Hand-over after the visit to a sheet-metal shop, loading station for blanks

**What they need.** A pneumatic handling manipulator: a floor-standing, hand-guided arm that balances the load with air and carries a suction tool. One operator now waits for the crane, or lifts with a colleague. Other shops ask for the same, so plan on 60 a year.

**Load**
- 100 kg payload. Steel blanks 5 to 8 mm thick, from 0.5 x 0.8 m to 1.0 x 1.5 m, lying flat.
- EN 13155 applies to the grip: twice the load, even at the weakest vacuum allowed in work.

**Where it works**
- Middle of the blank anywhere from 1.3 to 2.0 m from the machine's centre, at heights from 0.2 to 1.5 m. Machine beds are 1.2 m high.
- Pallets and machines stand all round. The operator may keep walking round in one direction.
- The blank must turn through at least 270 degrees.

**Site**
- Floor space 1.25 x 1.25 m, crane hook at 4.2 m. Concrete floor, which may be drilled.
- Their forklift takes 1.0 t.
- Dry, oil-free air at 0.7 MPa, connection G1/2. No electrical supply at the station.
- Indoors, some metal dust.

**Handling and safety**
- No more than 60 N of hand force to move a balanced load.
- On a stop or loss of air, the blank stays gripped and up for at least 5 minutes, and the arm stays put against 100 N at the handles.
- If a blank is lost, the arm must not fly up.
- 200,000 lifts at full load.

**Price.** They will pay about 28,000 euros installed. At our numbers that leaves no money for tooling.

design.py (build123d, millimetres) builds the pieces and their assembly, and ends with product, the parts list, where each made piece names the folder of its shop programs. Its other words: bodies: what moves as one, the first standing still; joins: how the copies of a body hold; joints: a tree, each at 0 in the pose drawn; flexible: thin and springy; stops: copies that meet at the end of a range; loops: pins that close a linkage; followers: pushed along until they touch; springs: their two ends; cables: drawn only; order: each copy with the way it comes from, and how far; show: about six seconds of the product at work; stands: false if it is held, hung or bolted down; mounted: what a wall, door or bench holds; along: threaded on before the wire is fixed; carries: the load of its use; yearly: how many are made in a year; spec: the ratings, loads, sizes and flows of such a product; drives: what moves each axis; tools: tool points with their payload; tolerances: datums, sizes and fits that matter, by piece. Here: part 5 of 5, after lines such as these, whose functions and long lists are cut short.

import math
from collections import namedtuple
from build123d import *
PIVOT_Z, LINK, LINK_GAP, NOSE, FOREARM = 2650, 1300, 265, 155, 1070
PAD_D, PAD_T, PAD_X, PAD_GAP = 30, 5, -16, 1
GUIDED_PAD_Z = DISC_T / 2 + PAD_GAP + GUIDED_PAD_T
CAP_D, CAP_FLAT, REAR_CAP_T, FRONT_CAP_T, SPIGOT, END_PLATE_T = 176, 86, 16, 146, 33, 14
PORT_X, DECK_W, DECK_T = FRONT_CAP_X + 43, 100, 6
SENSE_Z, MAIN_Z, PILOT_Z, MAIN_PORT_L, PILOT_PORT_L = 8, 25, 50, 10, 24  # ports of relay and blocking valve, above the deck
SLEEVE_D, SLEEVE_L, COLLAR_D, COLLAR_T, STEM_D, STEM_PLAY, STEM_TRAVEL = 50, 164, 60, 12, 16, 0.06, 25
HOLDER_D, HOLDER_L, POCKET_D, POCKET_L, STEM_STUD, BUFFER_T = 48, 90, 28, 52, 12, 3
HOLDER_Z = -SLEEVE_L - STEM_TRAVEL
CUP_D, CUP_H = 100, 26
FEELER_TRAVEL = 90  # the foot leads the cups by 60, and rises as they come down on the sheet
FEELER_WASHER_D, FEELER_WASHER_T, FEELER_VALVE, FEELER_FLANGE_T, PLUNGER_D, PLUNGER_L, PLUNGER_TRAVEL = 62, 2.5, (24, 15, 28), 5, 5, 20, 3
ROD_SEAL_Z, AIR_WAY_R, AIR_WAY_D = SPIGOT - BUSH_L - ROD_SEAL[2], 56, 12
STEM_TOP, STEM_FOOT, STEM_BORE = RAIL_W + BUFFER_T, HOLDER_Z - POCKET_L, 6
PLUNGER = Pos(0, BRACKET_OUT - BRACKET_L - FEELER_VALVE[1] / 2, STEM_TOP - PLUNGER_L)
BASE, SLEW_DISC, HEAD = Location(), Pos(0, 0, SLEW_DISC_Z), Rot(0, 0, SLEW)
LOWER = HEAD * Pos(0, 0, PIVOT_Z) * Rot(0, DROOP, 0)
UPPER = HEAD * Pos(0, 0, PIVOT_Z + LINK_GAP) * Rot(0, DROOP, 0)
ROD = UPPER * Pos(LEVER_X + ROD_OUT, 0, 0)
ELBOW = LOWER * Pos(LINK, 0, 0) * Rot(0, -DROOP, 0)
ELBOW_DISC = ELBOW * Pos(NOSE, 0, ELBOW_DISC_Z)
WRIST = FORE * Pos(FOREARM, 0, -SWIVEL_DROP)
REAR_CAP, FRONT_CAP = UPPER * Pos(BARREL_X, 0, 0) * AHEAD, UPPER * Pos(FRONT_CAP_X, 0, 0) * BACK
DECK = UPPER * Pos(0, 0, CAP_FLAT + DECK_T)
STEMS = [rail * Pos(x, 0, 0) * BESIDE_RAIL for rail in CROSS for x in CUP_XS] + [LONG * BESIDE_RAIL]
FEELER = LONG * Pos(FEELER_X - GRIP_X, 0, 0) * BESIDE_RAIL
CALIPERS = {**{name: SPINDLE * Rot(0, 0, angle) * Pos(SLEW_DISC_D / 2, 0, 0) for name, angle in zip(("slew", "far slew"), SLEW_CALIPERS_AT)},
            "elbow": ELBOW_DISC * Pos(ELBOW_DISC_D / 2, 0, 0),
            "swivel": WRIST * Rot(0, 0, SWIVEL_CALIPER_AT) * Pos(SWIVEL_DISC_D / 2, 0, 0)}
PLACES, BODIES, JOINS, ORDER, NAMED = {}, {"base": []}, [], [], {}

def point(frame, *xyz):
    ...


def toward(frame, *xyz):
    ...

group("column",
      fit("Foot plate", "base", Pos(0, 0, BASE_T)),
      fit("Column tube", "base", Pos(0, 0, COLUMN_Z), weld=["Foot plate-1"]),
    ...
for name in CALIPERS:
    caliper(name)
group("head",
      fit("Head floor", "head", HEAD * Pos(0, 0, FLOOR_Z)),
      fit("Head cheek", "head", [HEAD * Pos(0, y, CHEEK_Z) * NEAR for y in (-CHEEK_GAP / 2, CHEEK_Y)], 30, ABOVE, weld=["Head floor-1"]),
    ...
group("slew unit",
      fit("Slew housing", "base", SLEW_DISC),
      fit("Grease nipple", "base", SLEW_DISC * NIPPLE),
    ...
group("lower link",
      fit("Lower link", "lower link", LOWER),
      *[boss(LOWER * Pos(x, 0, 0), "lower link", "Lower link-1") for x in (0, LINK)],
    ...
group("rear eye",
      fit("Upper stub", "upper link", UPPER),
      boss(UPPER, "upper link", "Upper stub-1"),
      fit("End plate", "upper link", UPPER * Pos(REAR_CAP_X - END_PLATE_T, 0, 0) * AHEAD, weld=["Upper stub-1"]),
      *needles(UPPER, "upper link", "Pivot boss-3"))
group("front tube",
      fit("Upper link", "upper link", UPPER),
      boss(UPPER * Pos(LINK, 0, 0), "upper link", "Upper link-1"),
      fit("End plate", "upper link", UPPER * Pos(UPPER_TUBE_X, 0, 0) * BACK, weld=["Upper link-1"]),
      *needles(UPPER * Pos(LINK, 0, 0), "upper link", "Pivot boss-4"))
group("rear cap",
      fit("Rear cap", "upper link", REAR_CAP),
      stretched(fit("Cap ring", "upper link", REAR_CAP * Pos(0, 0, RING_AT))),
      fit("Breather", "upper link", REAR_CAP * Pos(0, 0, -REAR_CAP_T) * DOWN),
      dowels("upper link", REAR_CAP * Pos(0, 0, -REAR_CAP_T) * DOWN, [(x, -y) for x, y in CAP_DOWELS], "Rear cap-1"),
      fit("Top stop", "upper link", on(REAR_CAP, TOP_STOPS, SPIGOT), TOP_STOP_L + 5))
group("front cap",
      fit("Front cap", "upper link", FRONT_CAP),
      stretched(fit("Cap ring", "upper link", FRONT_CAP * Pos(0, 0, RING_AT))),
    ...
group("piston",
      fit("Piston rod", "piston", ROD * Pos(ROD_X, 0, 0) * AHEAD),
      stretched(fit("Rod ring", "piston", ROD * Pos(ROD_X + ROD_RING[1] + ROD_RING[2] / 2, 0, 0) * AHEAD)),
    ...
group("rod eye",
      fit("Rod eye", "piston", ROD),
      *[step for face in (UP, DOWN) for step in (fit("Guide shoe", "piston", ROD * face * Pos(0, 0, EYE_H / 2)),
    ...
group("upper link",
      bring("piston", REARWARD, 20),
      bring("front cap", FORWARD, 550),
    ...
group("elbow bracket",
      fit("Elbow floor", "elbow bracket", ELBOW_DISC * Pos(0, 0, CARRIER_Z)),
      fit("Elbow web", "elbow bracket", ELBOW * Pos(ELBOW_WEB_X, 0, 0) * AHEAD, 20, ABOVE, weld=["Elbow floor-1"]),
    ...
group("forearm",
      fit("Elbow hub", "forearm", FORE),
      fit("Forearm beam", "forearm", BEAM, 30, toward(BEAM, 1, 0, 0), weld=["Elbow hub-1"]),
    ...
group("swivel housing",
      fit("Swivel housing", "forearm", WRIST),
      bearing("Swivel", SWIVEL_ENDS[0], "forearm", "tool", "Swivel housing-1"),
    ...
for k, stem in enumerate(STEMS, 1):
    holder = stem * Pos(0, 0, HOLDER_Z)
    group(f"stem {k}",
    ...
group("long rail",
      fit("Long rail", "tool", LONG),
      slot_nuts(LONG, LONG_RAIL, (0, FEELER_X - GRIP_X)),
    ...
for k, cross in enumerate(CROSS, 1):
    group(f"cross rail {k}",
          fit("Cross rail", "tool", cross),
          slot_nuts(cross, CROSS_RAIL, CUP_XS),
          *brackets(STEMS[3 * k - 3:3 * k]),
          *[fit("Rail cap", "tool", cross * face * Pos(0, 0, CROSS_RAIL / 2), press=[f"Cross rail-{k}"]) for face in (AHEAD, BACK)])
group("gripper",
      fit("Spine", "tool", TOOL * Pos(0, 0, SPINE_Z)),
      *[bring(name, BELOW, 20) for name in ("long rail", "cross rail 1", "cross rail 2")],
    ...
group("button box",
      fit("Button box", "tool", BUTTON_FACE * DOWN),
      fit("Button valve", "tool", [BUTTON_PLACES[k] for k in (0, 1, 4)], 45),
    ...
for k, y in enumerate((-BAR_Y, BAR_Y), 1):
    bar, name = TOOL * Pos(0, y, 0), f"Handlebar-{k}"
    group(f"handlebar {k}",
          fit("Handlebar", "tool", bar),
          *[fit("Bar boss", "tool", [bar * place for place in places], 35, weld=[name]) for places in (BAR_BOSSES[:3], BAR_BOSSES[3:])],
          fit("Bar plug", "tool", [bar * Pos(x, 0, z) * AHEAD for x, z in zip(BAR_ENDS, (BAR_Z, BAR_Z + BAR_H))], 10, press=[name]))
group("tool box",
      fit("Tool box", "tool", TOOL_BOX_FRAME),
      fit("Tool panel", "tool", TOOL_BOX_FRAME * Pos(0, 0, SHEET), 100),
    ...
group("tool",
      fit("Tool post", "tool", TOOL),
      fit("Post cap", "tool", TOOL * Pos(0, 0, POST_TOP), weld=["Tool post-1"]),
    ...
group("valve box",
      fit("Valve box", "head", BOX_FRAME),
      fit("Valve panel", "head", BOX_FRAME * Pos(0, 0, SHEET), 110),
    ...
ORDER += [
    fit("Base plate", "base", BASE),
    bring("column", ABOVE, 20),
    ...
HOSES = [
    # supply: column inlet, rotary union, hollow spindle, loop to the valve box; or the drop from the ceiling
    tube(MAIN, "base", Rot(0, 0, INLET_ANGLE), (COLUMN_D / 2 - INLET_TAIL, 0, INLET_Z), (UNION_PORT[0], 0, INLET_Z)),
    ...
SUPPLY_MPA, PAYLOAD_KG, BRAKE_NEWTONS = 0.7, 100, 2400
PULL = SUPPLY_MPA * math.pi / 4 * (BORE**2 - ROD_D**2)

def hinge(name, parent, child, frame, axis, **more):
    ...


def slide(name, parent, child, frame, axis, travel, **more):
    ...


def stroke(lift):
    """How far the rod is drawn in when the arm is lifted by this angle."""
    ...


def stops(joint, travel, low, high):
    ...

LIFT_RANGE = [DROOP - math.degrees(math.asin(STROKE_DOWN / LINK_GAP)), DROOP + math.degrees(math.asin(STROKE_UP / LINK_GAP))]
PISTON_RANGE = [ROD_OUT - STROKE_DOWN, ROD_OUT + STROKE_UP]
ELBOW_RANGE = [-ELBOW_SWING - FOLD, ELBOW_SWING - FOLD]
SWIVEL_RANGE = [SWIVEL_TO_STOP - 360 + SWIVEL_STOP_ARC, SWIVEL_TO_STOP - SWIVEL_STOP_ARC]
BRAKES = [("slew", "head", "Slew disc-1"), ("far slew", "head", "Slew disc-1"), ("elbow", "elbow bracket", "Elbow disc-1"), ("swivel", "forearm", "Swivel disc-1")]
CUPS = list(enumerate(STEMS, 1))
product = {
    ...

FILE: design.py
    "joints": [
        hinge("slew", "base", "head", SLEW_DISC, (0, 0, 1)),  # endless until a peg is screwed into the disc
        hinge("lift", "head", "lower link", LOWER, (0, -1, 0), range=LIFT_RANGE),
        hinge("upper pivot", "head", "upper link", UPPER, (0, -1, 0), range=LIFT_RANGE),
        hinge("levelling", "lower link", "elbow bracket", ELBOW, (0, 1, 0), range=LIFT_RANGE),
        slide("piston", "upper link", "piston", ROD, (-1, 0, 0), PISTON_RANGE),
        hinge("elbow", "elbow bracket", "forearm", ELBOW_DISC, (0, 0, 1), range=ELBOW_RANGE),
        hinge("swivel", "forearm", "tool", WRIST, (0, 0, 1), range=SWIVEL_RANGE),
        *[slide(f"{name} float", carrier, f"{name} caliper", CALIPERS[name], (0, 0, 1), [0, PAD_GAP], holds_by="load") for name, carrier, _ in BRAKES],
        *[slide(f"{name} brake", f"{name} caliper", f"{name} brake piston", CALIPERS[name] * Pos(PAD_X, 0, GUIDED_PAD_Z), (0, 0, -1), [0, 2 * PAD_GAP], after={f"{name} float": PAD_GAP}) for name, _, _ in BRAKES],
        slide("feeler", "tool", "feeler", FEELER, (0, 0, 1), [0, FEELER_TRAVEL], holds_by="load"),
        slide("feeler valve", "tool", "feeler plunger", FEELER * PLUNGER, (0, 0, 1), [0, PLUNGER_TRAVEL]),
        *[slide(f"cup {k}", "tool", f"stem {k}", stem, (0, 0, 1), [0, STEM_TRAVEL]) for k, stem in CUPS]],
    "loops": [{"between": ["upper link", "elbow bracket"], "at": point(ELBOW, 0, 0, LINK_GAP), "axis": toward(ELBOW, 0, 1, 0)},
              {"between": ["lower link", "piston"], "type": "slot", "at": point(ROD, 0, 0, 0), "axis": toward(ROD, 0, 1, 0), "along": toward(LOWER, 0, 0, 1)}],
    "followers": [{"joint": "feeler valve", "between": ["Feeler plunger-1", "Feeler washer-1"], "toward": 1}],

    "stops": [
        *stops("piston", PISTON_RANGE, ["Bumper-1", "Front cap-1"], ["Rear bumper-1", "Top stop-1"]),
        *stops("elbow", ELBOW_RANGE, *[["Elbow buffer-1", NAMED["elbow stop"]]] * 2),
        *stops("swivel", SWIVEL_RANGE, *[["Swivel buffer-1", NAMED["swivel stop"]]] * 2),
        *[stop for k, (name, _, disc) in enumerate(BRAKES, 1) for stop in (
            *stops(f"{name} float", [0, PAD_GAP], [f"Caliper-{k}", NAMED[f"{name} guide"]], [f"Brake pad-{k}", disc]),
            *stops(f"{name} brake", [0, 2 * PAD_GAP], [f"Brake rod-{k}", f"Brake cylinder-{k}"], [f"Guided pad-{k}", disc]))],
        *stops("feeler", [0, FEELER_TRAVEL], ["Feeler washer-1", "Stem buffer-8"], ["Feeler foot-1", "Feeler guide-1"]),
        *[stop for k, _ in CUPS for stop in stops(f"cup {k}", [0, STEM_TRAVEL], [f"Stem nut-{k}", f"Stem buffer-{k}"], [f"Cup holder-{k}", f"Stem sleeve-{k}"])]],
    "springs": [{"copy": f"Stem spring-{k}", "from": [f"stem {k}", point(stem, 0, 0, STEM_FOOT)], "to": ["tool", point(stem, 0, 0, -SLEEVE_L)]} for k, stem in CUPS],
    # The slew, the elbow and the swivel are pushed by hand, out to a radius of 2525. The cylinder pulls 13.5 kN on a lever of 265 with the arm level;
    # 0.54 MPa carries the rated load. Its brakes are the two rod locks, which hold 15 kN against the 11.0 kN of the full load with 100 N at the handles.
    # At a friction of 0.35 the calipers hold 650 N m at the slew (260 N at full reach) and 170 N m at the elbow (160 N at the tool).
    "drives": [{"joint": "piston", "by": ["Cylinder barrel-1", "Piston-1"], "rated": round(PULL, -1), "peak": round(PULL, -1), "speed": 90, "brake": True},
               *[{"joint": f"{name} brake", "by": [f"Brake cylinder-{k}", f"Brake rod-{k}"], "rated": BRAKE_NEWTONS, "peak": BRAKE_NEWTONS, "speed": 10} for k, (name, _, _) in enumerate(BRAKES, 1)]],
    "tools": [{"on": "Suction cup-7", "at": point(STEMS[6], 0, 0, HOLDER_Z - HOLDER_L - CUP_H), "payload_kg": PAYLOAD_KG}],
    # There is no electric supply. The one rail is dry air, 0.7 MPa, 250 Nl/min on average and 750 in a fast lift, from the column's G1/2 inlet
    # or the ceiling drop, in 12 mm tube through the shuttle valve, the filter regulator and the check valve to the distributor and the reservoir.
    #   lift cylinder: empty or load regulator, selector, the hose over the head, relay on the deck, blocking valve in the cylinder's port;
    #   cups: grip button, grip valve, ejector, non-return valve, vacuum tank, filter, manifold, and a tube to each hollow stem;
    #   locks: springs set the two rod locks and the four calipers. The brake valve's air holds them open while the run line is up;
    #   run line: through the stop and brake buttons and the vacuum gate. Grip and release take their air behind both buttons;
    #   supply guard: it feels the line ahead of the check valve. Below 0.6 MPa it vents the locks and shuts the blocking valve,
    #     while the reservoir is still full; the reservoir then feeds only the ejector, and the non-return valve keeps the vacuum;
    #   load line: at -60 kPa the part valve sets the load valve, through the preselector, and only the release buttons reset it.
    #     If the vacuum sags to -45 kPa the gate locks the arm and the indicator drops, with the load pressure kept;
    #     if the sheet is lost, the feeler falls and its valve vents the load line, so the locked arm returns to the empty pressure;
    #   release: both buttons together reset the load valve. A sheet that hangs then sinks on the relay's throttled silencer, 0.45 m/s at most, and stays gripped.
    #     The cylinder's pressure falls to the empty one only when something carries the sheet; then the set-down valve raises the permit line,
    #     and the permit valve resets the grip valve and blows off.
    "cables": HOSES,
    "order": ORDER,
    "show": [{"move": {"piston": stroke(-5), "feeler": 60}, "seconds": 0.6},
             {"move": {"feeler": 80, **{f"cup {k}": 20 for k, _ in CUPS}}, "seconds": 0.3},
             {"move": {"piston": stroke(45), "feeler": 0, **{f"cup {k}": 0 for k, _ in CUPS}}, "seconds": 1.5},
             {"move": {"elbow": 150, "slew": 60, "swivel": -90}, "seconds": 2},
             {"move": {"piston": stroke(10)}, "seconds": 1},
             {"move": {"piston": 0, "elbow": 0, "slew": 0, "swivel": 0}, "seconds": 2}],
    "carries": [{"on": [f"Suction cup-{k}" for k, _ in CUPS], "newtons": round(9.81 * PAYLOAD_KG)}],
    "stands": False,
    "mounted": ["Base plate-1"],
    # The base plate is anchored to the floor: at the rated load the arm tilts it with 4.9 kN m.
    "spec": {"grams": 930000,
             "loads": [{"in": "Cylinder barrel-1", "bar": 10 * SUPPLY_MPA}],
             "flows": [{"of": "air", "bar": 10 * SUPPLY_MPA, "in": point(DECK, PORT_X - PILOT_PORT_L, 0, MAIN_Z), "out": point(FRONT_CAP, 0, AIR_WAY_R, SPIGOT + 2), "bore": 9}]},
}
